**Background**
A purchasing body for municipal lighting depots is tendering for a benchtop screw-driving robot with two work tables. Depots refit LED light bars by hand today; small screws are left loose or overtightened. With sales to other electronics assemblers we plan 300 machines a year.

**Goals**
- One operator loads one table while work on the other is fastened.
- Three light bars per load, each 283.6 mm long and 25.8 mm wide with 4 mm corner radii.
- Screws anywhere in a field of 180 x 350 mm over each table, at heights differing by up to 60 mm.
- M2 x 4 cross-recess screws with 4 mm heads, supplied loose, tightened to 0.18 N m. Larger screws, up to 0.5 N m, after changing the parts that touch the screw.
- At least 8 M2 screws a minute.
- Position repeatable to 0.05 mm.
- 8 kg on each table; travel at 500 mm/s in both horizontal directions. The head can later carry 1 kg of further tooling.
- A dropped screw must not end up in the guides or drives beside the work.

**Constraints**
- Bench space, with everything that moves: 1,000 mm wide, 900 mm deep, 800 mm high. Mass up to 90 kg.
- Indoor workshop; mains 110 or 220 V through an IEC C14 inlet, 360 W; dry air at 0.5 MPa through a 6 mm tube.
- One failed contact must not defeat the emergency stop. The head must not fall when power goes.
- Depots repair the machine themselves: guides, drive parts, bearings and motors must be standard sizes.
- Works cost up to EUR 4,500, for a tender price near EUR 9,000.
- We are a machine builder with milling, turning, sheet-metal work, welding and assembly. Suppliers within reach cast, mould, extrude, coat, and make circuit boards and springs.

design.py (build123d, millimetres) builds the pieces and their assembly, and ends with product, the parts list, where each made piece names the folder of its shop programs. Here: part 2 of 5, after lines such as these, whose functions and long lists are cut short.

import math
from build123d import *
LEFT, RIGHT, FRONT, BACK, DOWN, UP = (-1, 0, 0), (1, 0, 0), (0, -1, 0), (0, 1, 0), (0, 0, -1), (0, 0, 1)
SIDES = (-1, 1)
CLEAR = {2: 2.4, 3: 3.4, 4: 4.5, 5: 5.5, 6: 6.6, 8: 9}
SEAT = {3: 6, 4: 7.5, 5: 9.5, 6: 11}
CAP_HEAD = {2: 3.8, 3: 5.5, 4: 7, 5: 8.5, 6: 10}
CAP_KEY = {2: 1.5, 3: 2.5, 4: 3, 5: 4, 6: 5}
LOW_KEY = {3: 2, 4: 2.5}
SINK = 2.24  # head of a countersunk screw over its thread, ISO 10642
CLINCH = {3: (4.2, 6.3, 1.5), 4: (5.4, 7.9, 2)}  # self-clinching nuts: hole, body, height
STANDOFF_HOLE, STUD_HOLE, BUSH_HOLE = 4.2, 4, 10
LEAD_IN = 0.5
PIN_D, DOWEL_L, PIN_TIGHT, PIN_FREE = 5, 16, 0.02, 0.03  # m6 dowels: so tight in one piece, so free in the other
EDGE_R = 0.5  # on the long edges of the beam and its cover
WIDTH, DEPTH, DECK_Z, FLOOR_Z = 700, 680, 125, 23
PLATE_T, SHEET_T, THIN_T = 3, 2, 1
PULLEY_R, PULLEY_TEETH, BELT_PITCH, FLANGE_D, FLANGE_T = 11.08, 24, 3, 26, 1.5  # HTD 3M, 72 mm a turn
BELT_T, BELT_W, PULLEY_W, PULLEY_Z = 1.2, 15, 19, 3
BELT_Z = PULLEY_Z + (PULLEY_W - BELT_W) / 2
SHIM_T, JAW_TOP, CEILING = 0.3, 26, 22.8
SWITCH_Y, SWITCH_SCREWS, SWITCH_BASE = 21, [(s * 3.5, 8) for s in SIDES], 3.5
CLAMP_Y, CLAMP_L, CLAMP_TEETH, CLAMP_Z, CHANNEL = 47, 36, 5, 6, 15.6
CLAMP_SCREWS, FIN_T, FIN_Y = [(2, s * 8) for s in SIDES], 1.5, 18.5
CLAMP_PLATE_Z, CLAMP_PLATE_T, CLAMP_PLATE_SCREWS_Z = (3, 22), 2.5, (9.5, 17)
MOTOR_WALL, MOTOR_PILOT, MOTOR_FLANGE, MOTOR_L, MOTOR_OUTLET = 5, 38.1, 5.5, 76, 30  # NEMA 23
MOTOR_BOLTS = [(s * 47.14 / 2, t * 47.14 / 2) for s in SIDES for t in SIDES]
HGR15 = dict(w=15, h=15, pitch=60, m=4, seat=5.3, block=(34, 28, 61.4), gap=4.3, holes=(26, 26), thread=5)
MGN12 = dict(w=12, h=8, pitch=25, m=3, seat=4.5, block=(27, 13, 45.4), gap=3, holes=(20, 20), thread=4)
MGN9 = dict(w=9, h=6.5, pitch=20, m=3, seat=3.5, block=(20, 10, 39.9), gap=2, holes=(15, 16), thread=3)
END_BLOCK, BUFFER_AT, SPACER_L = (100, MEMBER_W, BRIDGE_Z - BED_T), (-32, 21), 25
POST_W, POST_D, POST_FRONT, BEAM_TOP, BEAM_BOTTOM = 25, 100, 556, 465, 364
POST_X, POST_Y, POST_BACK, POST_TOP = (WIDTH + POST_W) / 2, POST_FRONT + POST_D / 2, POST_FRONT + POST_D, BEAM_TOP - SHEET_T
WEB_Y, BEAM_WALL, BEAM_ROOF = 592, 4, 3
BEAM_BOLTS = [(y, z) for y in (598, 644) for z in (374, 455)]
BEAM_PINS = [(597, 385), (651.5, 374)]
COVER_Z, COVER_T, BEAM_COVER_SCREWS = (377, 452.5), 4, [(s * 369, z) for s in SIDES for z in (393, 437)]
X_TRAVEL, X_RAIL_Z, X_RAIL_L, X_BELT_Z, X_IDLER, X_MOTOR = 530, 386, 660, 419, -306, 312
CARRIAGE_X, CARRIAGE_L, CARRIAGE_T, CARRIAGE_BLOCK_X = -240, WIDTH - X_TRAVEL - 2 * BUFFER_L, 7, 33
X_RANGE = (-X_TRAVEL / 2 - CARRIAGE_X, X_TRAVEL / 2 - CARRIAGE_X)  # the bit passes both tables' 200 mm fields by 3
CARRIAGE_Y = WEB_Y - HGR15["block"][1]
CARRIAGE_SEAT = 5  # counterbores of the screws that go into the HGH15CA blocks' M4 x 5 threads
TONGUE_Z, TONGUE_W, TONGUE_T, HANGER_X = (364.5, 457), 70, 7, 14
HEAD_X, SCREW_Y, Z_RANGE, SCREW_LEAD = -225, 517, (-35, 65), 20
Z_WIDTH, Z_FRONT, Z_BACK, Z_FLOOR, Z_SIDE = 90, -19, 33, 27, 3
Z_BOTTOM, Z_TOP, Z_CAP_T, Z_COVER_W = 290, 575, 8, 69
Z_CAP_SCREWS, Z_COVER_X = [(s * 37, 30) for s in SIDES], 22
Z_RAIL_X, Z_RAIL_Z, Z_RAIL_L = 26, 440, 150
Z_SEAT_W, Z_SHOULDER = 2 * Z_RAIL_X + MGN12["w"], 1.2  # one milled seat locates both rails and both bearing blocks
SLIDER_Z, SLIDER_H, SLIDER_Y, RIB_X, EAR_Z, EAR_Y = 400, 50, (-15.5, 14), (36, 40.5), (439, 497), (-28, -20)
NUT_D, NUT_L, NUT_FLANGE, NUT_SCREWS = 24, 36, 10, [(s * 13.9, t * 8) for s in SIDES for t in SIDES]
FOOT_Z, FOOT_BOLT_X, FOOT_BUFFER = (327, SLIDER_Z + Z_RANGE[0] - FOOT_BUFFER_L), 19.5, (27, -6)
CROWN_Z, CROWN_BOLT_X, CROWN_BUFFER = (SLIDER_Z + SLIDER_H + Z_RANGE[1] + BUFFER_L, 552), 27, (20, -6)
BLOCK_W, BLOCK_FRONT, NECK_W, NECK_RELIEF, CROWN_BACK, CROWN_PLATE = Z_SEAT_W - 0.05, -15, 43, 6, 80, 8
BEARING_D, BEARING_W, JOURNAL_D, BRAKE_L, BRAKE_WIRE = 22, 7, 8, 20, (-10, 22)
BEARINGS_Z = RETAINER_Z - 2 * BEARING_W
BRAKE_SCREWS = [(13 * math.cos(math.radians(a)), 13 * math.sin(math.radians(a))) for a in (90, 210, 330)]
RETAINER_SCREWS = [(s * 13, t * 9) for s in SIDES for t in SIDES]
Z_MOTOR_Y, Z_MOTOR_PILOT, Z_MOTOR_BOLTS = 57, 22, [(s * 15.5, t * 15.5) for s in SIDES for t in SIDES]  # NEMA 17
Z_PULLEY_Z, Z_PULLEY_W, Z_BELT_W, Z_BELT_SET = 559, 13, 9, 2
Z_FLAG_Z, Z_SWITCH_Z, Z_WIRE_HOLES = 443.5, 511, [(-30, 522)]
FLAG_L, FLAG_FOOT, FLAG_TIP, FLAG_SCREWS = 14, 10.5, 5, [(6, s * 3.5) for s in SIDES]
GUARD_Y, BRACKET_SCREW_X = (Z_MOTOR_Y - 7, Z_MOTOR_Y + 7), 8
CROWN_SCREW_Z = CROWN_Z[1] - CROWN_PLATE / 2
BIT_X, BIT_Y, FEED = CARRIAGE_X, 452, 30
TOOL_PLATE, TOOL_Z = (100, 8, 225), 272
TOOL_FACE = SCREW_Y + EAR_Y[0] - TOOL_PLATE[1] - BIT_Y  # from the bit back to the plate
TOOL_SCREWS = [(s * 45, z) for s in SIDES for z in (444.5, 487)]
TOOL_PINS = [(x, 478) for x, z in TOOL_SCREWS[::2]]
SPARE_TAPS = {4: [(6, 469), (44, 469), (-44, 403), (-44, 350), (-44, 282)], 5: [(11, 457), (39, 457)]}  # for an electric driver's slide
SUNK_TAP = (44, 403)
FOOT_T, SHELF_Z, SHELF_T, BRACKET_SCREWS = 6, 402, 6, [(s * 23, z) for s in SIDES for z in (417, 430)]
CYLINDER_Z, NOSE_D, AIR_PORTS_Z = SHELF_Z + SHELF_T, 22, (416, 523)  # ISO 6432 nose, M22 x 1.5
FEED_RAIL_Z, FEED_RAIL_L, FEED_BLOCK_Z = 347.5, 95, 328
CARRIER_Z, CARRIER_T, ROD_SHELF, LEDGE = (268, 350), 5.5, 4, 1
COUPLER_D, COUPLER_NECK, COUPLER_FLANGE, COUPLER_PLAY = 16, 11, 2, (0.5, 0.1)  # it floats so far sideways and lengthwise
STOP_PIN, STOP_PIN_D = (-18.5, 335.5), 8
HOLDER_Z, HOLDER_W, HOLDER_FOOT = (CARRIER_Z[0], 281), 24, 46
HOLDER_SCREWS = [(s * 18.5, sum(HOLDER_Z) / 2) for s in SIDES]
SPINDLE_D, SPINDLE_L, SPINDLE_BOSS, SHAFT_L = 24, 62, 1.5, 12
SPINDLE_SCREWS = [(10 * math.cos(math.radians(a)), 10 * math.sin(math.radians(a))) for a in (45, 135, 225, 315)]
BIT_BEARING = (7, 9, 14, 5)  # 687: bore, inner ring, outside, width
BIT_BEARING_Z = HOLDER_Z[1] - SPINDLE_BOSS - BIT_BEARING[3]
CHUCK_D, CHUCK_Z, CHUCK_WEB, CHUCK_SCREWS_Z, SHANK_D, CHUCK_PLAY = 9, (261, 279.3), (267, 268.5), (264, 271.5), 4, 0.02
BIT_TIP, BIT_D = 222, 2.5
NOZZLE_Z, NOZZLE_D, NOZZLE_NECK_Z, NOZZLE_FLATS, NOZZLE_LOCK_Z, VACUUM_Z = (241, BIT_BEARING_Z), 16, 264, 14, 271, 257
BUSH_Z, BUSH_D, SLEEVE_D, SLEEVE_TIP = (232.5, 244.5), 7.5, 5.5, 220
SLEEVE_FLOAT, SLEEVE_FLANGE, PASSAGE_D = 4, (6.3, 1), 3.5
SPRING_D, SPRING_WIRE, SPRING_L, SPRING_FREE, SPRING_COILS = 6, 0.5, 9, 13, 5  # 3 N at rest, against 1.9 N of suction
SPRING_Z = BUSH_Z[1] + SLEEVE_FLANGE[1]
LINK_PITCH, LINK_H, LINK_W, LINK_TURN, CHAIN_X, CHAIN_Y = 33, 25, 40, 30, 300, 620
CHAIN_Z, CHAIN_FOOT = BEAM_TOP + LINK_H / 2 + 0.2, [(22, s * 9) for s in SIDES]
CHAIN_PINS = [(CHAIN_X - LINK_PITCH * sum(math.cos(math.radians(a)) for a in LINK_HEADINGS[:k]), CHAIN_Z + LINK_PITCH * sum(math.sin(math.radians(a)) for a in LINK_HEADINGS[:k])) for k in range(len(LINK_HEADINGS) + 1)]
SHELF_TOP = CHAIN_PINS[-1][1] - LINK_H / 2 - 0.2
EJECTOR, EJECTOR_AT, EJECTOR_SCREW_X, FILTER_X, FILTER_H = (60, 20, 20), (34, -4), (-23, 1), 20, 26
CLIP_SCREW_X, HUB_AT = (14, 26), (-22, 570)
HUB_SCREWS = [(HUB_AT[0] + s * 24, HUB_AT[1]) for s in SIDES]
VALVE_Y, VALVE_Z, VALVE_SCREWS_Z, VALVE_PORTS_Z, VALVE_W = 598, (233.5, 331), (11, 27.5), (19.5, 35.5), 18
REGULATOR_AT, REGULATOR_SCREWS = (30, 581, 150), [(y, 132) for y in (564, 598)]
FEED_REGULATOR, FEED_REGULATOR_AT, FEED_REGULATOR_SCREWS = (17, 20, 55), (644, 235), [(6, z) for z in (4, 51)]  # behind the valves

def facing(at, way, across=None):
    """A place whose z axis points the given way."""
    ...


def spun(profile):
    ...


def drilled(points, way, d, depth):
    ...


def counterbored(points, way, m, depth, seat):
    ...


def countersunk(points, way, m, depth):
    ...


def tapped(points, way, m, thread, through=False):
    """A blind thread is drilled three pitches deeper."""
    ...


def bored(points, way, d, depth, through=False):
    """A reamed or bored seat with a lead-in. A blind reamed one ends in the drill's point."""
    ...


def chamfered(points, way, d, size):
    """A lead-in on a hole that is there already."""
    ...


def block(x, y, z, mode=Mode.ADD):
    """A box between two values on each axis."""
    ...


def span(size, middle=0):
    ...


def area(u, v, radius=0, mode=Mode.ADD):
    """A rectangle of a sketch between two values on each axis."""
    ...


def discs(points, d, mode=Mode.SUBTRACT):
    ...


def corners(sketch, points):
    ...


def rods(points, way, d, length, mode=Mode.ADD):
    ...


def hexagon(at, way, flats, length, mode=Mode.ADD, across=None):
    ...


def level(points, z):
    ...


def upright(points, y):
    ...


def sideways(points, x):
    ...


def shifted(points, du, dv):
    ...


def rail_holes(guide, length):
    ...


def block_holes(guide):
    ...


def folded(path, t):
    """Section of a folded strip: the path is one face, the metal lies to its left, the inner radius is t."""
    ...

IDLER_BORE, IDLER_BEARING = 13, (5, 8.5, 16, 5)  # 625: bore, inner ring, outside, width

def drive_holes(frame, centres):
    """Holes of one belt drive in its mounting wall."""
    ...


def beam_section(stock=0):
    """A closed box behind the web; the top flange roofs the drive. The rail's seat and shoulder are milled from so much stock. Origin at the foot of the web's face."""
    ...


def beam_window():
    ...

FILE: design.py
def make_beam():
    belt_z = X_BELT_Z - BEAM_BOTTOM
    with BuildPart() as beam:
        extrude(Plane.YZ * beam_section(), WIDTH / 2, both=True)
        with BuildSketch(Plane.XZ.offset(WEB_Y - POST_BACK)):  # the motor goes in through the back
            add(beam_window())
        extrude(amount=BEAM_WALL, mode=Mode.SUBTRACT)
        drive_holes(Plane((X_IDLER, 0, belt_z), x_dir=DOWN, z_dir=FRONT), X_MOTOR - X_IDLER)
        tapped([(x, 0, X_RAIL_Z - BEAM_BOTTOM) for x in rail_holes(HGR15, X_RAIL_L)], FRONT, 4, 2 * MOTOR_WALL, True)
        tapped(level(shifted(CHAIN_FOOT, CHAIN_X, CHAIN_Y - WEB_Y), BEAM_TOP - BEAM_BOTTOM), UP, 4, BEAM_WALL, True)
        drilled([(X_IDLER - X_RANGE[0] + CLAMP_Y, -z, 0) for z in CLAMP_PLATE_SCREWS_Z], DOWN, 6, BEAM_WALL)  # the driver's way to the belt clamp
        for s in SIDES:
            tapped(sideways(shifted(BEAM_BOLTS, -WEB_Y, -BEAM_BOTTOM), s * WIDTH / 2), (s, 0, 0), 6, 14)
            bored(sideways(shifted(BEAM_PINS, -WEB_Y, -BEAM_BOTTOM), s * WIDTH / 2), (s, 0, 0), PIN_D - PIN_TIGHT, 12)
    return beam.part


def beam_cover_section():
    with BuildSketch() as section:
        area((-COVER_T, 0), (0, COVER_Z[1] - COVER_Z[0]))
        fillet(section.vertices().group_by(Axis.X)[0], 3)
        fillet(section.vertices().group_by(Axis.X)[-1], EDGE_R)
    return section.sketch


def make_beam_cover():
    with BuildPart() as cover:
        extrude(Plane.YZ * beam_cover_section(), WIDTH / 2 + POST_W, both=True)
        drilled(upright(shifted(BEAM_COVER_SCREWS, 0, -COVER_Z[0]), -COVER_T), FRONT, CLEAR[3], COVER_T)
    return cover.part


CARRIAGE_SCREWS = [(s * CARRIAGE_BLOCK_X + x, z) for s in SIDES for x, z in block_holes(HGR15)]
HANGER_SCREWS = [(s * HANGER_X, z) for s in SIDES for z in TONGUE_Z]


def make_x_carriage():
    """Two tongues reach over and under the beam's cover. Origin on the blocks' faces, level with the rail"""
    belt_x, belt_z, pad = X_IDLER + X_TRAVEL / 2, X_BELT_Z - X_RAIL_Z, HGR15["block"][1] - CEILING
    head_x, nose = HEAD_X - CARRIAGE_X, SCREW_Y + Z_BACK - CARRIAGE_Y
    tongue_x, tongues = span(TONGUE_W, head_x), [span(TONGUE_T, z - X_RAIL_Z) for z in TONGUE_Z]
    clamp_screws = [(belt_x + CLAMP_Y + v, belt_z - u) for u, v in CLAMP_SCREWS]
    with BuildPart() as carriage:
        with BuildSketch(Plane.XZ) as outline:
            area(span(CARRIAGE_L), (-20, tongues[1][1]))
            area(tongue_x, tongues[0])
            fillet(corners(outline, [(x, -20) for x in tongue_x]), 4.5)
        extrude(amount=CARRIAGE_T)
        for z in tongues:
            block(tongue_x, (nose, -CARRIAGE_T), z)
        block(span(CLAMP_L, belt_x + CLAMP_Y), (0, pad), span(20, belt_z))
        counterbored(upright(CARRIAGE_SCREWS, -CARRIAGE_T), FRONT, 4, CARRIAGE_T, CARRIAGE_SEAT)
        counterbored(upright(clamp_screws, -CARRIAGE_T), FRONT, 3, CARRIAGE_T + pad, 3.5)
        tapped(upright(shifted(HANGER_SCREWS, head_x, -X_RAIL_Z), nose), FRONT, 4, -nose, True)
    return carriage.part


# ---------------------------------------------------------------- Z axis

def z_housing_section():
    with BuildSketch() as section:
        area(span(Z_WIDTH), (Z_FRONT, Z_BACK), 1)
        area(span(Z_WIDTH - 2 * Z_SIDE), (Z_FRONT, Z_FLOOR - Z_SHOULDER), mode=Mode.SUBTRACT)
    return section.sketch


Z_BLOCK_BOLTS = [(s * x, sum(z) / 2) for x, z in ((FOOT_BOLT_X, FOOT_Z), (CROWN_BOLT_X, CROWN_Z)) for s in SIDES]
Z_SWITCH_SCREWS = [(x, Z_SWITCH_Z - y) for x, y in SWITCH_SCREWS]

Z_NOTCH = (span(NECK_W + 2), (CROWN_Z[0] - 4 - Z_BOTTOM, Z_TOP + 10 - Z_BOTTOM))


def make_z_housing():
    """Origin on the ball screw's axis, at the lower end."""
    wall, length = Z_BACK - Z_FLOOR, Z_TOP - Z_BOTTOM
    own = lambda points: upright(shifted(points, 0, -Z_BOTTOM), Z_FLOOR)
    with BuildPart() as housing:
        extrude(z_housing_section(), length)
        block(span(Z_SEAT_W), (Z_FRONT, Z_FLOOR), (0, length), Mode.SUBTRACT)
        with BuildSketch(Plane.XZ.offset(-Z_BACK)):  # notch for the motor's bracket and belt
            area(*Z_NOTCH, 3.5)
        extrude(amount=wall, mode=Mode.SUBTRACT)
        tapped(own([(s * Z_RAIL_X, Z_RAIL_Z + z) for s in SIDES for z in rail_holes(MGN12, Z_RAIL_L)] + Z_SWITCH_SCREWS), FRONT, 3, wall, True)
        tapped(own(Z_BLOCK_BOLTS), FRONT, 4, wall, True)
        countersunk(own(HANGER_SCREWS), FRONT, 4, wall)
        drilled(upright(shifted(Z_WIRE_HOLES, 0, -Z_BOTTOM), Z_BACK), BACK, BUSH_HOLE, wall + Z_SHOULDER)
        tapped(level(Z_CAP_SCREWS, 0), DOWN, 3, 10)
        tapped(level(Z_CAP_SCREWS, length), UP, 3, 10)
    return housing.part


EJECTOR_SCREWS = [(EJECTOR_AT[0] + x, EJECTOR_AT[1]) for x in EJECTOR_SCREW_X]


def make_z_cap():
    """The same at both ends; the upper one carries the ejector."""
    with BuildPart() as cap:
        block(span(Z_WIDTH), (Z_FRONT + SHEET_T, Z_BACK), (0, Z_CAP_T))
        drilled(level(Z_CAP_SCREWS, Z_CAP_T), UP, CLEAR[3], Z_CAP_T)
        tapped(level(EJECTOR_SCREWS, Z_CAP_T), UP, 3, Z_CAP_T, True)
        tapped([(s * Z_COVER_X, Z_FRONT + SHEET_T, Z_CAP_T / 2) for s in SIDES], FRONT, 3, 8)
    return cap.part


Z_COVER_SCREWS = [(s * Z_COVER_X, z) for s in SIDES for z in (Z_BOTTOM - Z_CAP_T / 2, Z_TOP + Z_CAP_T / 2)]


def make_z_cover():
    with BuildPart() as cover:
        with BuildSketch():
            area(span(Z_COVER_W), (-Z_CAP_T, Z_TOP + Z_CAP_T - Z_BOTTOM), 1)
            discs(shifted(Z_COVER_SCREWS, 0, -Z_BOTTOM), CLEAR[3])
        extrude(amount=SHEET_T)
    return cover.part


BLOCK_SEAT = 7.5  # counterbores of the bearing blocks' bolts


def make_z_foot_block():
    """Holds the ball screw's lower bearing, the brake and the lower buffer"""
    height = FOOT_Z[1] - FOOT_Z[0]
    with BuildPart() as foot:
        block(span(BLOCK_W), (BLOCK_FRONT, Z_FLOOR), (0, height))
        drilled([(0, 0, height)], UP, 17, height)
        bored([(0, 0, height)], UP, BEARING_D - 0.01, BEARING_W + 0.5)
        drilled(level([BRAKE_WIRE], height), UP, 5, height)
        tapped(level([FOOT_BUFFER], height), UP, 4, 10)
        tapped(level(BRAKE_SCREWS, 0), DOWN, 3, 7)
        counterbored([(s * FOOT_BOLT_X, BLOCK_FRONT, height / 2) for s in SIDES], FRONT, 4, Z_FLOOR - BLOCK_FRONT, BLOCK_SEAT)
    return foot.part


Z_MOTOR_SLOTS = [((0, Z_MOTOR_Y), Z_MOTOR_PILOT + 0.2)] + [(at, CLEAR[3]) for at in shifted(Z_MOTOR_BOLTS, 0, Z_MOTOR_Y)]  # the motor slides in them to tension its belt


def make_z_head_block():
    """Holds the ball screw's fixed bearings and, behind the housing, the motor"""
    height = CROWN_Z[1] - CROWN_Z[0]
    screw_z = CROWN_SCREW_Z - CROWN_Z[0]
    with BuildPart() as crown:
        with BuildSketch():
            area(span(BLOCK_W), (BLOCK_FRONT, Z_FLOOR))
            area(span(NECK_W), (0, CROWN_BACK))
            discs([(s * NECK_W / 2, Z_FLOOR + NECK_RELIEF / 2) for s in SIDES], NECK_RELIEF)
        extrude(amount=height)
        block(span(BLOCK_W), (Z_MOTOR_Y - 22, CROWN_BACK), (0, height - CROWN_PLATE), Mode.SUBTRACT)
        drilled([(0, 0, height)], UP, 17, height)
        bored([(0, 0, height)], UP, BEARING_D - 0.01, CROWN_Z[1] - BEARINGS_Z)
        with BuildSketch(Plane.XY.offset(height)):
            for at, width in Z_MOTOR_SLOTS:
                with Locations(at):
                    SlotCenterToCenter(Z_BELT_SET, width, rotation=90)
        extrude(amount=-CROWN_PLATE, mode=Mode.SUBTRACT)
        tapped(level(RETAINER_SCREWS, height), UP, 3, 7)
        tapped(level([CROWN_BUFFER], 0), DOWN, 4, 9)
        counterbored([(s * CROWN_BOLT_X, BLOCK_FRONT, height / 2) for s in SIDES], FRONT, 4, Z_FLOOR - BLOCK_FRONT, BLOCK_SEAT)
        tapped([(s * BRACKET_SCREW_X, CROWN_BACK, screw_z) for s in SIDES], BACK, 4, 8)
        for s in SIDES:
            tapped([(s * NECK_W / 2, y, screw_z) for y in GUARD_Y], (s, 0, 0), 3, 6)
    return crown.part


def make_bearing_retainer():
    with BuildPart() as retainer:
        with BuildSketch():
            RectangleRounded(35, 27, 3)
            Circle(9.6, mode=Mode.SUBTRACT)
            discs(RETAINER_SCREWS, CLEAR[3])
        extrude(amount=SHEET_T)
    return retainer.part


SLIDER_SCREWS = [(s * Z_RAIL_X + x, SLIDER_H / 2 + z) for s in SIDES for x, z in block_holes(MGN12)]
SLIDER_SEAT = 12.5
Z_FLAG_FOLD = [(FLAG_FOOT, 0), (-THIN_T / 2, 0), (-THIN_T / 2, FLAG_TIP - Z_FLOOR + SLIDER_Y[1])]


def make_z_flag():
    with BuildPart() as vane:
        extrude(Plane.XZ * folded(Z_FLAG_FOLD, THIN_T), FLAG_L / 2, both=True)
        rods(level(FLAG_SCREWS, 0), DOWN, CLEAR[3], THIN_T, Mode.SUBTRACT)
    return vane.part


def make_z_slider():
    """Two ribs come out beside the cover and carry the tool plate. Origin on the screw's axis, at the nut's flange."""
    ear_z = [z - SLIDER_Z for z in EAR_Z]
    with BuildPart() as slider:
        with BuildSketch(Plane.XZ.offset(-SLIDER_Y[1])):
            area(span(2 * RIB_X[1]), (0, ear_z[1]))
            area(span(2 * RIB_X[0]), (SLIDER_H, 2 * ear_z[1]), 7.5, Mode.SUBTRACT)
        extrude(amount=SLIDER_Y[1] - SLIDER_Y[0])
        for s in SIDES:
            block([s * x for x in RIB_X], (EAR_Y[1], SLIDER_Y[0]), ear_z)
            block((s * RIB_X[0], s * TOOL_PLATE[0] / 2), EAR_Y, ear_z)
        drilled([(0, 0, 0)], DOWN, 14, SLIDER_H)
        bored([(0, 0, 0)], DOWN, NUT_D + 0.03, NUT_L + 0.5)
        tapped(level(NUT_SCREWS, 0), DOWN, 4, 7)
        counterbored(upright(SLIDER_SCREWS, SLIDER_Y[0]), FRONT, 3, SLIDER_Y[1] - SLIDER_Y[0], SLIDER_SEAT)
        tapped(upright(shifted(TOOL_SCREWS, 0, -SLIDER_Z), EAR_Y[0]), FRONT, 4, EAR_Y[1] - EAR_Y[0], True)
        bored(upright(shifted(TOOL_PINS, 0, -SLIDER_Z), EAR_Y[0]), FRONT, PIN_D - PIN_TIGHT, EAR_Y[1] - EAR_Y[0], True)
        tapped(upright(shifted(FLAG_SCREWS, 0, Z_FLAG_Z - SLIDER_Z), SLIDER_Y[1]), BACK, 3, 6)
    return slider.part


GUARD_X, GUARD_TOP = NECK_W / 2 + THIN_T, Z_TOP - CROWN_SCREW_Z
GUARD_FOLD = [(GUARD_X, -6), (GUARD_X, GUARD_TOP), (-GUARD_X, GUARD_TOP), (-GUARD_X, -6)]


def make_belt_guard():
    """Origin on the screw's axis, level with its screws"""
    with BuildPart() as guard:
        extrude(Plane.XZ.offset(-Z_BACK - 1) * folded(GUARD_FOLD, THIN_T), CROWN_BACK - Z_BACK - 1.5, dir=BACK)
        rods([(-GUARD_X, y, 0) for y in GUARD_Y], RIGHT, CLEAR[3], 2 * GUARD_X, Mode.SUBTRACT)
    return guard.part


BRACKET_Y, BRACKET_TOP = CHAIN_Y - SCREW_Y - CROWN_BACK, SHELF_TOP - CROWN_SCREW_Z
TOWING_SCREWS = shifted(CHAIN_FOOT, CHAIN_PINS[-1][0] - HEAD_X, BRACKET_Y)
BRACKET_FOLD = [(BRACKET_Y + LINK_W / 2 + 2, BRACKET_TOP), (0, BRACKET_TOP), (0, -7)]


def make_chain_bracket():
    """Origin between its two screws, on the face that bears on the head block."""
    with BuildPart() as bracket:
        extrude(Plane.YZ.offset(-60) * folded(BRACKET_FOLD, SHEET_T), 92, dir=RIGHT)
        rods([(s * BRACKET_SCREW_X, 0, 0) for s in SIDES], BACK, CLEAR[4], SHEET_T, Mode.SUBTRACT)
        rods(level(TOWING_SCREWS, BRACKET_TOP), DOWN, CLINCH[4][0], SHEET_T, Mode.SUBTRACT)
        rods(upright(shifted(HUB_SCREWS, 0, -CROWN_SCREW_Z), 0), BACK, CLINCH[3][0], SHEET_T, Mode.SUBTRACT)
    return bracket.part


# ---------------------------------------------------------------- head

def make_tool_plate():
    """Origin under the middle of the front face."""
    w, t, h = TOOL_PLATE
    own, on_bit = (lambda points: upright(shifted(points, 0, -TOOL_Z), 0)), (lambda points: shifted(points, BIT_X - HEAD_X, 0))
    with BuildPart() as plate:
        block(span(w), (0, t), (0, h))
        counterbored(own(TOOL_SCREWS), FRONT, 4, t, 4.2)
        bored(upright(shifted(TOOL_PINS, 0, -TOOL_Z), t), BACK, PIN_D + PIN_FREE, 5)
        tapped(own(on_bit(BRACKET_SCREWS + [STOP_PIN]) + SPARE_TAPS[4] + [SUNK_TAP]), FRONT, 4, t, True)
        chamfered(own([SUNK_TAP]), FRONT, 4, 1.5)
        tapped(own(SPARE_TAPS[5]), FRONT, 5, t, True)
        tapped(own(on_bit([(0, FEED_RAIL_Z + z) for z in rail_holes(MGN9, FEED_RAIL_L)])), FRONT, 3, t, True)
    return plate.part


def make_cylinder_bracket():
    """Origin on the cylinder's axis, under the shelf."""
    foot = (TOOL_FACE - FOOT_T, TOOL_FACE)
    with BuildPart() as bracket:
        with BuildSketch() as plan:
            area(span(58), foot)
            area(span(32), (-16, TOOL_FACE))
            fillet(corners(plan, [(s * 16, foot[0]) for s in SIDES]), 3)
            fillet(corners(plan, [(s * 16, -16) for s in SIDES]), 6)
        extrude(amount=SHELF_T)
        block(span(58), foot, (0, 34))
        bored([(0, 0, SHELF_T)], UP, NOSE_D + 0.1, SHELF_T, True)
        drilled(upright(shifted(BRACKET_SCREWS, 0, -SHELF_Z), foot[0]), FRONT, CLEAR[4], FOOT_T)
    return bracket.part


CARRIER_BACK = TOOL_FACE - MGN9["block"][1]
CARRIER_SCREWS = shifted(block_holes(MGN9), 0, FEED_BLOCK_Z)
HOLDER_BACK, PAD_BACK = CARRIER_BACK - CARRIER_T + LEDGE, TOOL_FACE - MGN9["h"] - 1
COUPLER_SLOT = COUPLER_NECK + 2 * COUPLER_PLAY[0]


def make_spindle_carrier():
    """Rides on the feed rail and carries spindle and nozzle under a ledge; the slot in its wing ends the stroke. Origin on the bit's axis, at its lower end."""
    front, height, pin_z = CARRIER_BACK - CARRIER_T, CARRIER_Z[1] - CARRIER_Z[0], STOP_PIN[1] - CARRIER_Z[0]
    wing_x, seat, spare = span(15, STOP_PIN[0]), HOLDER_Z[1] - CARRIER_Z[0], 2
    with BuildPart() as carrier:
        with BuildSketch(Plane.XZ.offset(-CARRIER_BACK)) as outline:
            area((wing_x[0], 12), (0, height))
            area((0, HOLDER_FOOT / 2), (0, seat + 5))
            fillet(corners(outline, [(12, seat + 5)]), 3)
        extrude(amount=CARRIER_T)
        block(wing_x, (CARRIER_BACK, TOOL_FACE - 1), (0, height))
        block((12, HOLDER_FOOT / 2), (CARRIER_BACK, PAD_BACK), (0, seat))
        block((wing_x[0], HOLDER_FOOT / 2), (front, HOLDER_BACK), (0, seat), Mode.SUBTRACT)
        with BuildSketch(Plane.XY.offset(height)):
            area((-11, 12), (-10, front))
            area(span(COUPLER_SLOT), (-10, 0), mode=Mode.SUBTRACT)
            Circle(COUPLER_SLOT / 2, mode=Mode.SUBTRACT)
        extrude(amount=-ROD_SHELF)
        with BuildSketch(Plane.XZ.offset(-front)):
            with Locations((STOP_PIN[0], pin_z - (FEED + spare) / 2)):
                SlotOverall(FEED + spare + STOP_PIN_D, STOP_PIN_D + 0.6, rotation=90)
        extrude(amount=-TOOL_FACE, mode=Mode.SUBTRACT)
        countersunk(upright(shifted(CARRIER_SCREWS, 0, -CARRIER_Z[0]), front), FRONT, 3, CARRIER_T)
        for (x, z), back in zip(HOLDER_SCREWS, (TOOL_FACE - 1, PAD_BACK)):
            tapped([(x, HOLDER_BACK, z - CARRIER_Z[0])], FRONT, 4, back - HOLDER_BACK, True)
    return carrier.part


def make_nozzle_holder():
    """One bore centres the spindle's boss, the bit's bearing and the nozzle. Origin on the bit's axis, on the underside."""
    foot, height, bore = (HOLDER_BACK - FOOT_T, HOLDER_BACK), HOLDER_Z[1] - HOLDER_Z[0], BIT_BEARING[2]
    with BuildPart() as holder:
        with BuildSketch() as plan:
            area(span(HOLDER_FOOT), foot)
            area(span(HOLDER_W), (-HOLDER_W / 2, HOLDER_BACK))
            fillet(corners(plan, [(s * HOLDER_W / 2, foot[0]) for s in SIDES]), 2.75)
        extrude(amount=height)
        bored([(0, 0, height)], UP, bore, height, True)
        chamfered([(0, 0, 0)], DOWN, bore, LEAD_IN)
        drilled(level(SPINDLE_SCREWS, height), UP, CLEAR[2], height)
        drilled(upright(shifted(HOLDER_SCREWS, 0, -HOLDER_Z[0]), foot[0]), FRONT, CLEAR[4], FOOT_T)
        tapped([(HOLDER_W / 2, 0, NOZZLE_LOCK_Z - HOLDER_Z[0])], RIGHT, 4, (HOLDER_W - bore) / 2 + 0.5, True)
    return holder.part


def turned(outside, bores):
    """A piece from its outline, as (diameter, z) upward, and its bores, as (diameter, lower end) downward."""
    tops = [outside[-1][1]] + [z for d, z in bores]
    with BuildSketch(Plane.XZ) as half:
        Polygon(*[(d / 2, z) for d, z in outside], *[(d / 2, v) for (d, z), top in zip(bores, tops) for v in (top, z)], align=None)
    revolve(half.sketch, Axis.Z)


# The nozzle, its bush and its sleeve are drawn at their true heights. Each larger screw takes its own set, and its bit.
NOZZLE_SHANK, BUSH_SEAT, RING_SEAT = BIT_BEARING[2] - 0.03, 8, (4.1, 1.3)
NOZZLE_OUTSIDE = [(NOZZLE_D - 3, NOZZLE_Z[0]), (NOZZLE_D, NOZZLE_Z[0] + 1.5), (NOZZLE_D, NOZZLE_NECK_Z), (NOZZLE_SHANK, NOZZLE_NECK_Z), (NOZZLE_SHANK, NOZZLE_Z[1] - LEAD_IN), (NOZZLE_SHANK - 2 * LEAD_IN, NOZZLE_Z[1])]
NOZZLE_BORES = [(CHUCK_D + 1, CHUCK_Z[0] - 0.5), (RING_SEAT[0], CHUCK_Z[0] - 0.5 - RING_SEAT[1]), (PASSAGE_D, SPRING_Z + SPRING_L), (SPRING_D + 0.5, BUSH_Z[1]), (BUSH_SEAT, NOZZLE_Z[0])]

def make_nozzle():
    """Its shank holds the bearing's outer ring up. The bit's O-ring, squeezed 20%, is shut into its seat by the bit holder."""
    with BuildPart() as nozzle:
        turned(NOZZLE_OUTSIDE, NOZZLE_BORES)
        for s in SIDES:
            block((s * NOZZLE_FLATS / 2, s * NOZZLE_D), span(NOZZLE_D), NOZZLE_Z, Mode.SUBTRACT)
        tapped([(NOZZLE_FLATS / 2, 0, VACUUM_Z)], RIGHT, 3, NOZZLE_FLATS, True)
    return nozzle.part


BUSH_FIT = BUSH_SEAT + 0.03
BUSH_OUTSIDE = [(BUSH_D - 2 * LEAD_IN, BUSH_Z[0]), (BUSH_D, BUSH_Z[0] + LEAD_IN), (BUSH_D, NOZZLE_Z[0] - LEAD_IN), (BUSH_FIT, NOZZLE_Z[0]), (BUSH_FIT, BUSH_Z[1] - 0.3), (BUSH_FIT - 0.6, BUSH_Z[1])]


def make_guide_bush():
    """Guides the sleeve and, pressed into the nozzle, shuts it in with its spring."""
    with BuildPart() as bush:
        turned(BUSH_OUTSIDE, [(SLEEVE_D, BUSH_Z[0])])
    return bush.part


SLEEVE_FIT, SLEEVE_TAIL, RECESS, RECESS_LEAD_IN = SLEEVE_D - 0.05, (4.8, SPRING_Z + SPRING_L - SLEEVE_FLOAT), (4.2, 3), 0.3
SLEEVE_OUTSIDE = [(SLEEVE_FIT, SLEEVE_TIP), (SLEEVE_FIT, BUSH_Z[1]), (SLEEVE_FLANGE[0], BUSH_Z[1]), (SLEEVE_FLANGE[0], SPRING_Z), (SLEEVE_TAIL[0], SPRING_Z), SLEEVE_TAIL]


def make_nozzle_sleeve():
    """Its recess takes the 4 mm head of an M2 screw, with the bit 1 deep in the cross. It lands on the work and slides back while the screw seats."""
    with BuildPart() as sleeve:
        turned(SLEEVE_OUTSIDE, [(PASSAGE_D, SLEEVE_TIP + RECESS[1]), (RECESS[0], SLEEVE_TIP)])
        chamfer(sleeve.edges().group_by(Axis.Z)[0].sort_by(SortBy.RADIUS)[0], RECESS_LEAD_IN)
    return sleeve.part


def make_nozzle_spring():
    with BuildPart() as spring:
        rods([(0, 0, 0)], UP, SPRING_D, SPRING_L)
        Hole(SPRING_D / 2 - SPRING_WIRE)
    return spring.part


CHUCK_JOURNAL = BIT_BEARING[0] + 0.007  # k5


def make_bit_holder():
    """The bit butts on its web, and its shoulder on the bearing: the motor's shaft ends 0.5 short and takes no thrust. At its true height"""
    with BuildPart() as holder:
        rods([(0, 0, CHUCK_Z[0])], UP, CHUCK_D, BIT_BEARING_Z - CHUCK_Z[0])
        rods([(0, 0, BIT_BEARING_Z)], UP, CHUCK_JOURNAL, CHUCK_Z[1] - BIT_BEARING_Z)
        ends = holder.edges().filter_by(GeomType.CIRCLE).sort_by(Axis.Z)
        chamfer([ends[0], ends[-1]], LEAD_IN)
        for z, way in zip(CHUCK_WEB, (DOWN, UP)):
            rods([(0, 0, z)], way, SHANK_D + CHUCK_PLAY, SHAFT_L, Mode.SUBTRACT)
        tapped([(0, -CHUCK_D / 2, z) for z in CHUCK_SCREWS_Z], FRONT, 3, CHUCK_D / 2 - 1, True)
    return holder.part


# ---------------------------------------------------------------- bought fasteners and bearings

def shank(m, length, top=0):
    return [(0, -length), (m / 2 - 0.35, -length), (m / 2, 0.35 - length), (m / 2, top)]


def make_screw(kind, m, length):
    """Cap: ISO 4762, Button: ISO 7380, Flat: ISO 10642, Set: ISO 4026."""
    head, key, top = {
        "Cap": lambda r: ([(CAP_HEAD[m] / 2, 0), (CAP_HEAD[m] / 2, 0.9 * m), (0.45 * CAP_HEAD[m], m)], CAP_KEY[m], m),
        "Button": lambda r: ([(1.9 * r, 0), (1.9 * r, 0.16 * r), (1.7 * r, 0.5 * r), (1.3 * r, 0.85 * r), (0.8 * r, 1.1 * r)], LOW_KEY[m], 1.1 * r),
        "Flat": lambda r: ([(SINK * r, 0)], LOW_KEY[m], 0),
        "Set": lambda r: ([], r, 0),
    }[kind](m / 2)
    with BuildPart() as screw:
        add(spun(shank(m, length, (1 - SINK) * m / 2 if kind == "Flat" else 0) + head + [(0, top)]))
        hexagon((0, 0, top), DOWN, key, 0.45 * m, Mode.SUBTRACT)
    return screw.part


def make_nut(m, flats, height):
    with BuildPart() as nut:
        hexagon((0, 0, 0), UP, flats, height)
        Hole(m / 2)
    return nut.part


def make_ring(bore, outside, width):
    with BuildPart() as ring:
        rods([(0, 0, 0)], UP, outside, width)
        Hole(bore / 2)
    return ring.part


def make_outer_ring(inner, outside, width):
    """With its balls and seals, which lie 0.3 inside the faces."""
    r, lip, big = inner / 2 + 0.03, outside / 2 - 1.7, outside / 2
    with BuildPart() as ring:
        add(spun([(r, 0.3), (lip, 0.3), (lip, 0), (big, 0), (big, width), (lip, width), (lip, width - 0.3), (r, width - 0.3)]))
    return ring.part


def make_dowel(d, length):
    with BuildPart() as dowel:
        rods([(0, 0, 0)], UP, d, length)
        chamfer(dowel.edges().filter_by(GeomType.CIRCLE), d / 10)
    return dowel.part


def make_clinch_nut(m):
    hole, body, height = CLINCH[m]
    with BuildPart() as nut:
        add(spun([(m / 2, -0.9), (hole / 2, -0.9), (hole / 2, 0), (body / 2, 0), (body / 2, height), (m / 2, height)]))
    return nut.part


def make_earth_stud():
    """Self-clinching, M4 x 10; its head lies flush in the sheet at z = 0."""
    with BuildPart() as pin:
        add(spun([(0, 0), (STUD_HOLE / 2, 0), (STUD_HOLE / 2, 9.5), (1.55, 10), (0, 10)]))
    return pin.part


def make_o_ring():
    with BuildPart() as ring:
        Torus(BIT_D / 2 + 0.5, 0.5)
    return ring.part


def make_studded(d, length, m, stud):
    """A foot or buffer on z = 0, its stud downward."""
    with BuildPart() as buffer:
        add(spun(shank(m, stud) + [(d / 2, 0), (0.45 * d, length - 1), (0.45 * d - 1, length), (0, length)]))
    return buffer.part


def make_stop_pin():
    """A steel core in a jacket of polyurethane, its stud downward."""
    with BuildPart() as pin:
        add(spun(shank(4, 7) + [(STOP_PIN_D / 2, 0), (STOP_PIN_D / 2, 11.5), (STOP_PIN_D / 2 - 0.5, 12), (0, 12)]))
        hexagon((0, 0, 12), DOWN, 2.5, 2, Mode.SUBTRACT)
    return pin.part


def make_buffer_spacer():
    with BuildPart() as spacer:
        hexagon((0, 0, 0), UP, 7, SPACER_L)
        rods([(0, 0, 0)], DOWN, 4, 8)
        rods([(0, 0, SPACER_L)], DOWN, 4, 10, Mode.SUBTRACT)
    return spacer.part


# ---------------------------------------------------------------- bought guides and drives

def rail_outline(guide, play=0):
    w, h = guide["w"] / 2 + play, guide["h"]
    half = [(w, -play), (w, h - 4.5 + play), (w - 1, h - 3.5 + play), (w - 1, h - 3 - play), (w, h - 2 - play), (w, h + play)]
    return half + [(-x, z) for x, z in half[::-1]]


def make_rail(guide, length):
    holes = [(0, y, guide["h"]) for y in rail_holes(guide, length)]
    with BuildPart() as rail:
        with BuildSketch(Plane.XZ):
            Polygon(*rail_outline(guide), align=None)
        extrude(amount=length / 2, both=True)
        rods(holes, DOWN, CLEAR[guide["m"]], guide["h"], Mode.SUBTRACT)
        rods(holes, DOWN, SEAT[guide["m"]], guide["seat"], Mode.SUBTRACT)
    return rail.part


def make_guide_block(guide):
    w, h, length = guide["block"]
    with BuildPart() as runner:
        block(span(w), span(0.68 * length), (guide["gap"], h))
        block(span(w - 0.8), span(length), (guide["gap"], h - 0.5))  # ball returns and wipers
        with BuildSketch(Plane.XZ):
            Polygon(*rail_outline(guide, 0.03), align=None)
        extrude(amount=length, both=True, mode=Mode.SUBTRACT)
        rods(level(block_holes(guide), h), DOWN, guide["m"], guide["thread"], Mode.SUBTRACT)
    return runner.part


def make_motor():
    """57 mm closed-loop stepper: flange at z = 0, encoder at the far end, leads toward -y."""
    with BuildPart() as motor:
        with BuildSketch():
            RectangleRounded(57, 57, 4)
            discs(MOTOR_BOLTS, 5)
        extrude(amount=-MOTOR_FLANGE)
        with BuildSketch(Plane.XY.offset(-MOTOR_FLANGE)):
            Rectangle(56.4, 56.4)
            with Locations(*[(1.15 * x, 1.15 * y) for x, y in MOTOR_BOLTS]):
                RectangleRounded(18, 18, 4, mode=Mode.SUBTRACT)
        extrude(amount=MOTOR_FLANGE - 56)
        rods([(0, 0, -56)], DOWN, 50, MOTOR_L - 56)
        rods([(0, 0, 0)], UP, MOTOR_PILOT, 1.6)
        rods([(0, 0, 2)], DOWN, 8.06, 12, Mode.SUBTRACT)
        rods([(0, 0, -9.97)], DOWN, 38.1, 36.06, Mode.SUBTRACT)
    return motor.part


def make_rotor(shaft, length, d, stack):
    with BuildPart() as rotor:
        rods([(0, 0, -10)], UP, shaft, length + 10)
        rods([(0, 0, -10)], DOWN, d, stack)
        block(span(shaft), (shaft / 2 - 0.5, shaft), (length - 15, length), Mode.SUBTRACT)
    return rotor.part


def make_z_motor():
    with BuildPart() as motor:
        with BuildSketch() as plan:
            Rectangle(42, 42)
            chamfer(plan.vertices(), 3.5)
        extrude(amount=-58)
        rods([(0, 0, -58)], DOWN, 39, 17)
        rods([(0, 0, 0)], UP, Z_MOTOR_PILOT, 2)
        rods([(0, 0, 2)], DOWN, 5.06, 12, Mode.SUBTRACT)
        rods([(0, 0, -9.97)], DOWN, 26.1, 38.06, Mode.SUBTRACT)
        rods(level(Z_MOTOR_BOLTS, 0), DOWN, 3, 5, Mode.SUBTRACT)
    return motor.part


def toothed_wheel(width):
    with BuildSketch() as section:
        Circle(PULLEY_R)
        with PolarLocations(PULLEY_R - 0.3, PULLEY_TEETH):
            Circle(0.9, mode=Mode.SUBTRACT)
    extrude(section.sketch, width)
    rods([(0, 0, 0), (0, 0, width - FLANGE_T)], UP, FLANGE_D, FLANGE_T)


def make_pulley(bore, width):
    with BuildPart() as pulley:
        toothed_wheel(width)
        Hole(bore / 2)
        rods([(0, 0, width / 2)], BACK, 4, PULLEY_R, Mode.SUBTRACT)
    return pulley.part


def make_idler():
    with BuildPart() as idler:
        toothed_wheel(PULLEY_W)
        Hole(IDLER_BORE / 2)
        for z, way in ((0, UP), (PULLEY_W, DOWN)):
            rods([(0, 0, z)], way, IDLER_BEARING[2] - 0.01, IDLER_BEARING[3], Mode.SUBTRACT)
    return idler.part


def make_belt(centres, width, clamp_y=None):
    with BuildPart() as belt:
        with BuildSketch():
            with Locations((0, centres / 2)):
                SlotCenterToCenter(centres, 2 * (PULLEY_R + BELT_T), rotation=90)
                SlotCenterToCenter(centres, 2 * PULLEY_R, rotation=90, mode=Mode.SUBTRACT)
        extrude(amount=width)
        if clamp_y:
            rods([(0, clamp_y, z - BELT_Z) for z in CLAMP_PLATE_SCREWS_Z], RIGHT, CLEAR[3], FLANGE_D, Mode.SUBTRACT)
    return belt.part


def make_home_switch():
    """Slotted optical switch; the light crosses above the origin."""
    with BuildPart() as switch:
        block(span(13.4), (-5, 11.5), (0, SWITCH_BASE))
        for s in SIDES:
            block((s * 2.5, s * 6.7), span(6), (0, 10))
        rods(level(SWITCH_SCREWS, 0), UP, 3.2, SWITCH_BASE, Mode.SUBTRACT)
    return switch.part


BRAKE_Z, SCREW_TOP, LOCK_NUT_H = FOOT_Z[0] - BRAKE_L, Z_PULLEY_Z + Z_PULLEY_W, 6.5


def make_ball_screw():
    """12 x 20, with machined ends."""
    with BuildPart() as screw:
        for d, bottom, top in ((JOURNAL_D, BRAKE_Z, Z_PULLEY_Z), (12, FOOT_Z[1], BEARINGS_Z), (6, Z_PULLEY_Z, SCREW_TOP)):
            rods([(0, 0, bottom - BRAKE_Z)], UP, d, top - bottom)
        block(span(9), (3.3, 5), (0, BRAKE_L), Mode.SUBTRACT)
        block(span(9), (-2.5, -5), (Z_PULLEY_Z - BRAKE_Z, SCREW_TOP - BRAKE_Z), Mode.SUBTRACT)
    return screw.part


def make_ball_nut():
    with BuildPart() as nut:
        with BuildSketch():
            Circle(20)
            Rectangle(40, 30, mode=Mode.INTERSECT)
            discs(NUT_SCREWS, CLEAR[4])
        extrude(amount=-NUT_FLANGE)
        rods([(0, 0, 0)], UP, NUT_D, NUT_L)
        Hole(6.03)
    return nut.part


def make_brake():
    with BuildPart() as brake:
        rods([(0, 0, 0)], UP, 32, BRAKE_L)
        Hole(4.6)
        rods([(0, 0, 7.9)], UP, 20.2, 4.2, Mode.SUBTRACT)
        rods(level(BRAKE_SCREWS, 0), UP, CLEAR[3], BRAKE_L, Mode.SUBTRACT)
    return brake.part


def make_brake_disc():
    with BuildPart() as disc:
        with BuildSketch() as bore:
            Circle(JOURNAL_D / 2)
            area(span(9), (3.3, 5), mode=Mode.SUBTRACT)
        rods([(0, 0, 8)], UP, 20, 4)
        extrude(bore.sketch, BRAKE_L, mode=Mode.SUBTRACT)
    return disc.part


def make_spindle():
    """A 26 long gearhead and a 36 long motor; flange at z = 0. Its boss is a rim that bears on the bearing's outer ring."""
    with BuildPart() as spindle:
        r, boss = SPINDLE_D / 2, NOZZLE_SHANK / 2
        add(spun([(2.03, 0), (boss - 1.5, 0), (boss - 1.5, -SPINDLE_BOSS), (boss, -SPINDLE_BOSS), (boss, 0), (r, 0), (r, 25), (r - 0.3, 25), (r - 0.3, 26), (r, 26), (r, SPINDLE_L - 1), (r - 1, SPINDLE_L),
                  (0, SPINDLE_L), (0, 14.03), (5.03, 14.03), (5.03, 3.97), (2.03, 3.97)]))
        rods(level(SPINDLE_SCREWS, 0), UP, 2, 4, Mode.SUBTRACT)
    return spindle.part


def make_spindle_shaft():
    with BuildPart() as shaft:
        add(spun([(0, -SHAFT_L), (SHANK_D / 2, -SHAFT_L), (SHANK_D / 2, 4), (5, 4), (5, 14), (0, 14)]))
        block(span(5), (-1.5, -3), (-SHAFT_L, -3), Mode.SUBTRACT)
    return shaft.part


def make_bit():
    """PH0, 4 mm round shank with a flat; origin at its tip."""
    top, neck = CHUCK_WEB[0] - BIT_TIP, CHUCK_Z[0] - BIT_TIP
    with BuildPart() as bit:
        add(spun([(0, 0), (0.4, 0), (BIT_D / 2, 1.8), (BIT_D / 2, neck - 0.3), (SHANK_D / 2, neck + 0.4), (SHANK_D / 2, top), (0, top)]))
        for s in SIDES:
            for t in SIDES:
                block((s * 0.3, s * 2), (t * 0.3, t * 2), (0, 3), Mode.SUBTRACT)
        block(span(5), (-1.5, -3), (neck + 1, top), Mode.SUBTRACT)
    return bit.part


# ---------------------------------------------------------------- bought pneumatics

COUPLER_Z = (CARRIER_Z[1] - ROD_SHELF - COUPLER_PLAY[1] - COUPLER_FLANGE, CARRIER_Z[1] + COUPLER_FLANGE)
ROD_END, PISTON_Z = CARRIER_Z[1] - ROD_SHELF - 1 - CYLINDER_Z, (37, 74)
G_EIGHTH, G_EIGHTH_L, G_EIGHTH_PITCH = 9.73, 5.5, 0.907  # G1/8, ISO 228: the port of a 20 bore cylinder to ISO 6432


def make_cylinder():
    """20 bore, 50 stroke, with rubber cushions; it uses 30, from its closed end to the stop pin. Origin on the front cap's face."""
    with BuildPart() as cylinder:
        add(spun([(4.03, -16), (NOSE_D / 2, -16), (NOSE_D / 2, 0), (13, 0), (13, 16), (12, 16), (12, 105), (13, 105), (13, 126), (8.5, 126), (8.5, 149), (7.5, 150), (0, 150),
                  (0, PISTON_Z[1] + FEED), (10, PISTON_Z[1] + FEED), (10, 17), (4.03, 17)]))
        for z in AIR_PORTS_Z:
            block(span(20), (-12, -14), span(16, z - CYLINDER_Z), Mode.SUBTRACT)
            rods([(0, -12, z - CYLINDER_Z)], BACK, G_EIGHTH, G_EIGHTH_L + 1, Mode.SUBTRACT)
        rods([(-10, 0, 140)], RIGHT, 8, 20, Mode.SUBTRACT)
    return cylinder.part


def make_rod_coupler():
    """A spool on the rod's thread, which floats in the carrier's slot; the rod's nut locks it."""
    height = COUPLER_Z[1] - COUPLER_Z[0]
    with BuildPart() as coupler:
        rods([(0, 0, 0)], UP, COUPLER_NECK, height)
        rods([(0, 0, 0), (0, 0, height - COUPLER_FLANGE)], UP, COUPLER_D, COUPLER_FLANGE)
        for s in SIDES:
            block(span(COUPLER_D), (s * 7, s * COUPLER_D), (0, height), Mode.SUBTRACT)
        Hole(4)
    return coupler.part


def make_piston_rod():
    with BuildPart() as rod:
        add(spun([(0, ROD_END), (4, ROD_END), (4, PISTON_Z[0]), (9.97, PISTON_Z[0]), (9.97, PISTON_Z[1]), (0, PISTON_Z[1])]))
    return rod.part


def reed_outline(grown=0):
    with BuildSketch() as outline:
        Circle(12 + grown)
        area((0, 20 + grown), span(8 + 2 * grown))
    return outline.sketch


def make_reed_switch():
    with BuildPart() as switch:
        extrude(reed_outline(), 11, both=True)
        Hole(12)
        block((13, 21), (-6, 0), (-10.5, -3.5))  # the band's clamp, and its screw
        with Locations(facing((17, -6, -7), FRONT)):
            add(spun([(0, 0), (2.7, 0), (2.5, 1.4), (1.3, 2), (0, 2)]))
    return switch.part


def make_reed_band():
    with BuildPart() as band:
        extrude(reed_outline(0.4), 3, both=True)
        extrude(reed_outline(), 3, both=True, mode=Mode.SUBTRACT)
    return band.part


ELBOW_H, ELBOW_L, STEM_H = 10, 16, 3.5
G_QUARTER, G_QUARTER_L, G_QUARTER_PITCH = 13.2, 6.5, 1.337  # G1/4, ISO 228


def collar_seat(points, way, tube):
    """The mouth of a push-in fitting, undercut for the claws of its collar."""
    with Locations(*[facing(p, way) for p in points]):
        add(spun([(0, 0), (tube / 2 + 0.75, 0), (tube / 2 + 0.75, -3), (tube / 2 + 1.2, -3), (tube / 2 + 1.2, -4), (0, -4)]), mode=Mode.SUBTRACT)


def elbow_stem(thread, tube):
    spigot, flats = {G_QUARTER: (G_QUARTER_L, 17), G_EIGHTH: (G_EIGHTH_L, 13)}.get(thread, (3.5, tube + 4))
    rods([(0, 0, 0)], DOWN, thread, spigot)
    hexagon((0, 0, 0), UP, flats, STEM_H)
    rods([(0, 0, -spigot)], UP, thread / 2, spigot + STEM_H, Mode.SUBTRACT)


def make_elbow(thread, tube, stem=True):
    """Push-in elbow: thread below z = 0, the tube leaves along +x. The larger ones have a bright stem of their own."""
    with BuildPart() as elbow:
        rods([(0, 0, STEM_H)], UP, tube + 4, ELBOW_H + tube / 2 + 3 - STEM_H)
        rods([(0, 0, ELBOW_H)], RIGHT, tube + 5, ELBOW_L)
        if stem:
            elbow_stem(thread, tube)
        collar_seat([(ELBOW_L, 0, ELBOW_H)], RIGHT, tube)
        rods([(0, 0, STEM_H)], UP, thread / 2, ELBOW_H + 1.5 - STEM_H, Mode.SUBTRACT)
        rods([(0, 0, ELBOW_H)], RIGHT, tube / 2 + 0.5, ELBOW_L, Mode.SUBTRACT)
    return elbow.part


def make_elbow_stem(thread):
    with BuildPart() as stem:
        elbow_stem(thread, 6)
    return stem.part


NEEDLE_D, NEEDLE_Z, NEEDLE_THREAD = 4, ELBOW_H + 6, 4  # M4 x 0.5


def make_speed_valve():
    with BuildPart() as valve:
        add(make_elbow(G_EIGHTH, 6, False))
        rods([(0, 0, ELBOW_H)], UP, NEEDLE_D, NEEDLE_Z - ELBOW_H, Mode.SUBTRACT)
    return valve.part


def make_needle():
    """Of a speed valve, with its lock nut and knob."""
    with BuildPart() as needle:
        rods([(0, 0, NEEDLE_Z)], UP, 9.5, 1.5)
        hexagon((0, 0, NEEDLE_Z + 1.5), UP, 7, 2)
        rods([(0, 0, NEEDLE_Z - NEEDLE_THREAD)], UP, NEEDLE_D, NEEDLE_THREAD + 6)
        rods([(0, 0, NEEDLE_Z + 5)], UP, 7.5, 3)
    return needle.part


STRAIGHT_L = 12


def make_straight_fitting():
    with BuildPart() as fitting:
        rods([(0, 0, 0)], DOWN, 5, 3.5)
        hexagon((0, 0, 0), UP, 11, 7)
        rods([(0, 0, 0)], UP, 10.5, STRAIGHT_L)
        collar_seat([(0, 0, STRAIGHT_L)], UP, 6)
        Hole(1.5)
    return fitting.part


def make_collar(tube):
    """The release collar of a push-in fitting, on its mouth at z = 0."""
    with BuildPart() as collar:
        add(spun([(tube / 2 + 0.1, -4), (tube / 2 + 1.2, -4), (tube / 2 + 1.2, -3), (tube / 2 + 0.75, -3), (tube / 2 + 0.75, 1), (tube / 2 + 3, 1), (tube / 2 + 3, 3), (tube / 2 + 0.1, 3)]))
    return collar.part


Y_PIECE_L, Y_PIECE_LEGS = 32, 5.5


def make_y_piece():
    """6 mm in at z = 0, twice 4 mm out below."""
    legs = [(s * Y_PIECE_LEGS, 0, -Y_PIECE_L) for s in SIDES]
    with BuildPart() as fork:
        rods([(0, 0, 0)], DOWN, 12, 17)
        rods(legs, UP, 11.5, 18)
        collar_seat([(0, 0, 0)], UP, 6)
        collar_seat(legs, DOWN, 4)
        rods([(0, 0, 0)], DOWN, 4, 18, Mode.SUBTRACT)
        rods(legs, UP, 3, 17, Mode.SUBTRACT)
        rods([(-Y_PIECE_LEGS, 0, -16.5)], RIGHT, 2.5, 2 * Y_PIECE_LEGS, Mode.SUBTRACT)
    return fork.part


EJECTOR_PORT = (19, -EJECTOR[1] / 2, EJECTOR[2] / 2)
EJECTOR_INLET, EJECTOR_GAUGE = (EJECTOR[0] / 2 + 16, 0, EJECTOR[2] / 2), (-11, EJECTOR[1] / 2, EJECTOR[2] / 2)


def make_ejector():
    with BuildPart() as ejector:
        Box(*EJECTOR, align=(Align.CENTER, Align.CENTER, Align.MIN))
        rods([(x, 0, 0) for x in EJECTOR_SCREW_X], UP, CLEAR[3], EJECTOR[2], Mode.SUBTRACT)
        rods([(x, 0, EJECTOR[2]) for x in EJECTOR_SCREW_X], DOWN, SEAT[3], 5, Mode.SUBTRACT)
        rods([(x, 0, EJECTOR[2]) for x in CLIP_SCREW_X], DOWN, 3, 5, Mode.SUBTRACT)
        rods([EJECTOR_PORT], BACK, 5, 6, Mode.SUBTRACT)
        rods([EJECTOR_GAUGE], FRONT, 5, 6, Mode.SUBTRACT)
        rods([(-EJECTOR[0] / 2, 0, EJECTOR[2] / 2)], RIGHT, 8, 3, Mode.SUBTRACT)  # exhaust
    return ejector.part


def make_ejector_nozzle():
    with BuildPart() as nozzle:
        hexagon(EJECTOR_INLET, LEFT, 14, 16, across=BACK)
        rods([EJECTOR_INLET], LEFT, 5, 8, Mode.SUBTRACT)
    return nozzle.part


def make_vacuum_switch():
    with BuildPart() as switch:
        rods([(0, 0, 0)], DOWN, 5, 3.5)
        hexagon((0, 0, 0), UP, 10, 4)
        rods([(0, 0, 4)], UP, 11, 16)
    return switch.part


FILTER_D, FILTER_L = 16, 44


def make_filter_clip():
    with BuildPart() as clip:
        with BuildSketch(Plane.YZ):
            area(span(12), (0, FILTER_H - 5))
            discs([(0, FILTER_H)], FILTER_D + 4, Mode.ADD)
            discs([(0, FILTER_H)], FILTER_D)
            area(span(15), (FILTER_H, 2 * FILTER_H), mode=Mode.SUBTRACT)
        extrude(amount=14, both=True)
        block(span(21), span(30), (3, 2 * FILTER_H), Mode.SUBTRACT)
        rods([(x - FILTER_X, 0, 0) for x in CLIP_SCREW_X], UP, CLEAR[3], 3, Mode.SUBTRACT)
    return clip.part


def make_filter():
    with BuildPart() as body:
        half = [(2, FILTER_L / 2 + 3), (6, FILTER_L / 2 + 3), (6, FILTER_L / 2), (9, FILTER_L / 2 - 1), (9, 14.2), (FILTER_D / 2, 14.2)]
        add(spun(half + [(r, -z) for r, z in half[::-1]]))
    return body.part


VALVE_D, VALVE_CAP, VALVE_BODY, VALVE_L = 27, 5, 50, 95
VALVE_INLET, *VALVE_EXHAUSTS = [(VALVE_W / 2, VALVE_D / 2, sum(VALVE_PORTS_Z) / 2 + dz) for dz in (0, -14, 14)]


def make_valve():
    """5/2 valve, 18 wide: on the post at x = 0, working ports to the front."""
    with BuildPart() as valve:
        block((0, VALVE_W), span(VALVE_D), (VALVE_CAP, VALVE_BODY))
        rods([(0, 0, z) for z in VALVE_SCREWS_Z], RIGHT, CLEAR[3], VALVE_W, Mode.SUBTRACT)
        rods([(VALVE_W / 2, -VALVE_D / 2, z) for z in VALVE_PORTS_Z], BACK, 5, 6, Mode.SUBTRACT)
        rods([VALVE_INLET, *VALVE_EXHAUSTS], FRONT, 5, 6, Mode.SUBTRACT)
    return valve.part


def make_valve_coil():
    with BuildPart() as coil:
        block((0, VALVE_W), span(VALVE_D - 3), (VALVE_BODY, VALVE_BODY + 17))
        block((0.5, VALVE_W - 0.5), span(VALVE_D - 6), (VALVE_BODY, VALVE_L - 6))
        block((0, VALVE_W), span(VALVE_D - 1), (VALVE_BODY + 18, VALVE_L - 6))
        rods([(VALVE_W / 2, 0, VALVE_L - 6)], UP, 12, 6)
    return coil.part


def make_valve_cap():
    with BuildPart() as cap:
        block((0.5, VALVE_W - 0.5), span(VALVE_D - 1), (0, VALVE_CAP))
    return cap.part


def make_feed_regulator():
    """On the post at x = 0; push-in ports below and above, gauge and knob outward"""
    t, w, h = FEED_REGULATOR
    with BuildPart() as regulator:
        block((0, t), span(w), (0, h))
        rods([(t, 0, 19)], RIGHT, 20, 9)
        rods([(t, 0, 39)], RIGHT, 14, 12)
        rods(sideways(FEED_REGULATOR_SCREWS, 0), RIGHT, CLEAR[3], t, Mode.SUBTRACT)
        for z, way in ((0, UP), (h, DOWN)):
            rods([(t / 2, 0, z)], way, 4.2, 10, Mode.SUBTRACT)
    return regulator.part


def make_port_plug():
    with BuildPart() as plug:
        rods([(0, 0, 0)], DOWN, 5, 3.5)
        hexagon((0, 0, 0), UP, 10, 4)
    return plug.part


def make_silencer():
    with BuildPart() as silencer:
        rods([(0, 0, 0)], DOWN, 5, 3.5)
        hexagon((0, 0, 0), UP, 8, 3)
        rods([(0, 0, 3)], UP, 6.5, 1)  # sintered disc
        rods([(0, 0, 3)], DOWN, 2.5, 6.5, Mode.SUBTRACT)
    return silencer.part


REGULATOR_PORT_Z, REGULATOR_R, REGULATOR_NECK = -22, 20, 30


def make_regulator():
    """Filter-regulator with its knob; origin on the shoulder under its ring nut. G1/4 ports."""
    with BuildPart() as body:
        add(spun([(0, -52), (17, -52), (19, -48), (19, -4), (17, 0), (REGULATOR_NECK / 2, 0), (REGULATOR_NECK / 2, 12), (13.5, 12), (13.5, 41), (11, 44), (0, 44)]))
        rods([(0, -REGULATOR_R, REGULATOR_PORT_Z)], BACK, 22, 2 * REGULATOR_R)
        rods([(0, 0, REGULATOR_PORT_Z)], RIGHT, 16, 21)
        for s in SIDES:
            rods([(0, s * REGULATOR_R, REGULATOR_PORT_Z)], (0, -s, 0), G_QUARTER, 8, Mode.SUBTRACT)
        with Locations((0, 0, 29)), PolarLocations(14.3, 12):  # flutes of the knob
            Cylinder(1.6, 30, mode=Mode.SUBTRACT)
    return body.part


def make_regulator_bowl():
    with BuildPart() as bowl:
        add(spun([(0, -99), (3, -99), (3, -93), (10, -92), (13, -86), (15, -52), (13, -52), (11, -85), (9, -90), (0, -90)]))
    return bowl.part


def make_gauge_stem():
    with BuildPart() as stem:
        block((21, 31), span(11), span(11, REGULATOR_PORT_Z))
    return stem.part


def make_gauge():
    with BuildPart() as gauge:
        with Locations(facing((31, 0, REGULATOR_PORT_Z), RIGHT)):
            add(spun([(0, 0), (17, 0), (20, 3), (20, 22), (18.5, 22), (18.5, 21), (0, 21)]))
    return gauge.part


def make_regulator_bracket():
    """Origin as the regulator's."""
    x = -REGULATOR_AT[0]
    with BuildPart() as bracket:
        extrude(Plane.XZ * folded([(20, SHEET_T), (x, SHEET_T), (x, -26)], SHEET_T), 23, both=True)
        rods([(0, 0, 0)], UP, REGULATOR_NECK + 0.5, SHEET_T, Mode.SUBTRACT)
        rods(sideways(shifted(REGULATOR_SCREWS, -REGULATOR_AT[1], -REGULATOR_AT[2]), x), RIGHT, CLEAR[4], SHEET_T, Mode.SUBTRACT)
    return bracket.part


# ---------------------------------------------------------------- bought drag chain

def chain_pivot(x, side, outer):
    rods([(x, side * (LINK_W / 2 - 2.5), 0)], (0, side, 0), 8.2 if outer else 8, 1.9 if outer else 1.7, Mode.SUBTRACT if outer else Mode.ADD)


def chain_cheeks(x, outer):
    """A pair of side plates round the pivot at x: the outer pair has blind holes, the inner pair pins."""
    y0, y1 = (LINK_W / 2 - 2, LINK_W / 2) if outer else (LINK_W / 2 - 4.5, LINK_W / 2 - 2.2)
    for s in SIDES:
        rods([(x, s * y0, 0)], (0, s, 0), LINK_H, y1 - y0)
        block((x, x + (1 if outer else -1) * (LINK_PITCH - LINK_H / 2 - 0.3)), (s * y0, s * y1), span(LINK_H))
        chain_pivot(x, s, outer)


def make_chain_link():
    with BuildPart() as link:
        chain_cheeks(0, True)
        chain_cheeks(LINK_PITCH, False)
        for s in SIDES:
            block(span(LINK_PITCH - LINK_H - 0.6, LINK_PITCH / 2), (s * (LINK_W / 2 - 4.5), s * LINK_W / 2), span(LINK_H))
            block(span(12, LINK_PITCH / 2), span(LINK_W - 9.4), (s * (LINK_H / 2 - 2), s * LINK_H / 2))
            block(span(7, LINK_PITCH / 2), span(LINK_W - 4), (s * (LINK_H / 2 - 2), s * LINK_H / 2))
    return link.part


CHAIN_FOOT_T = 2.5
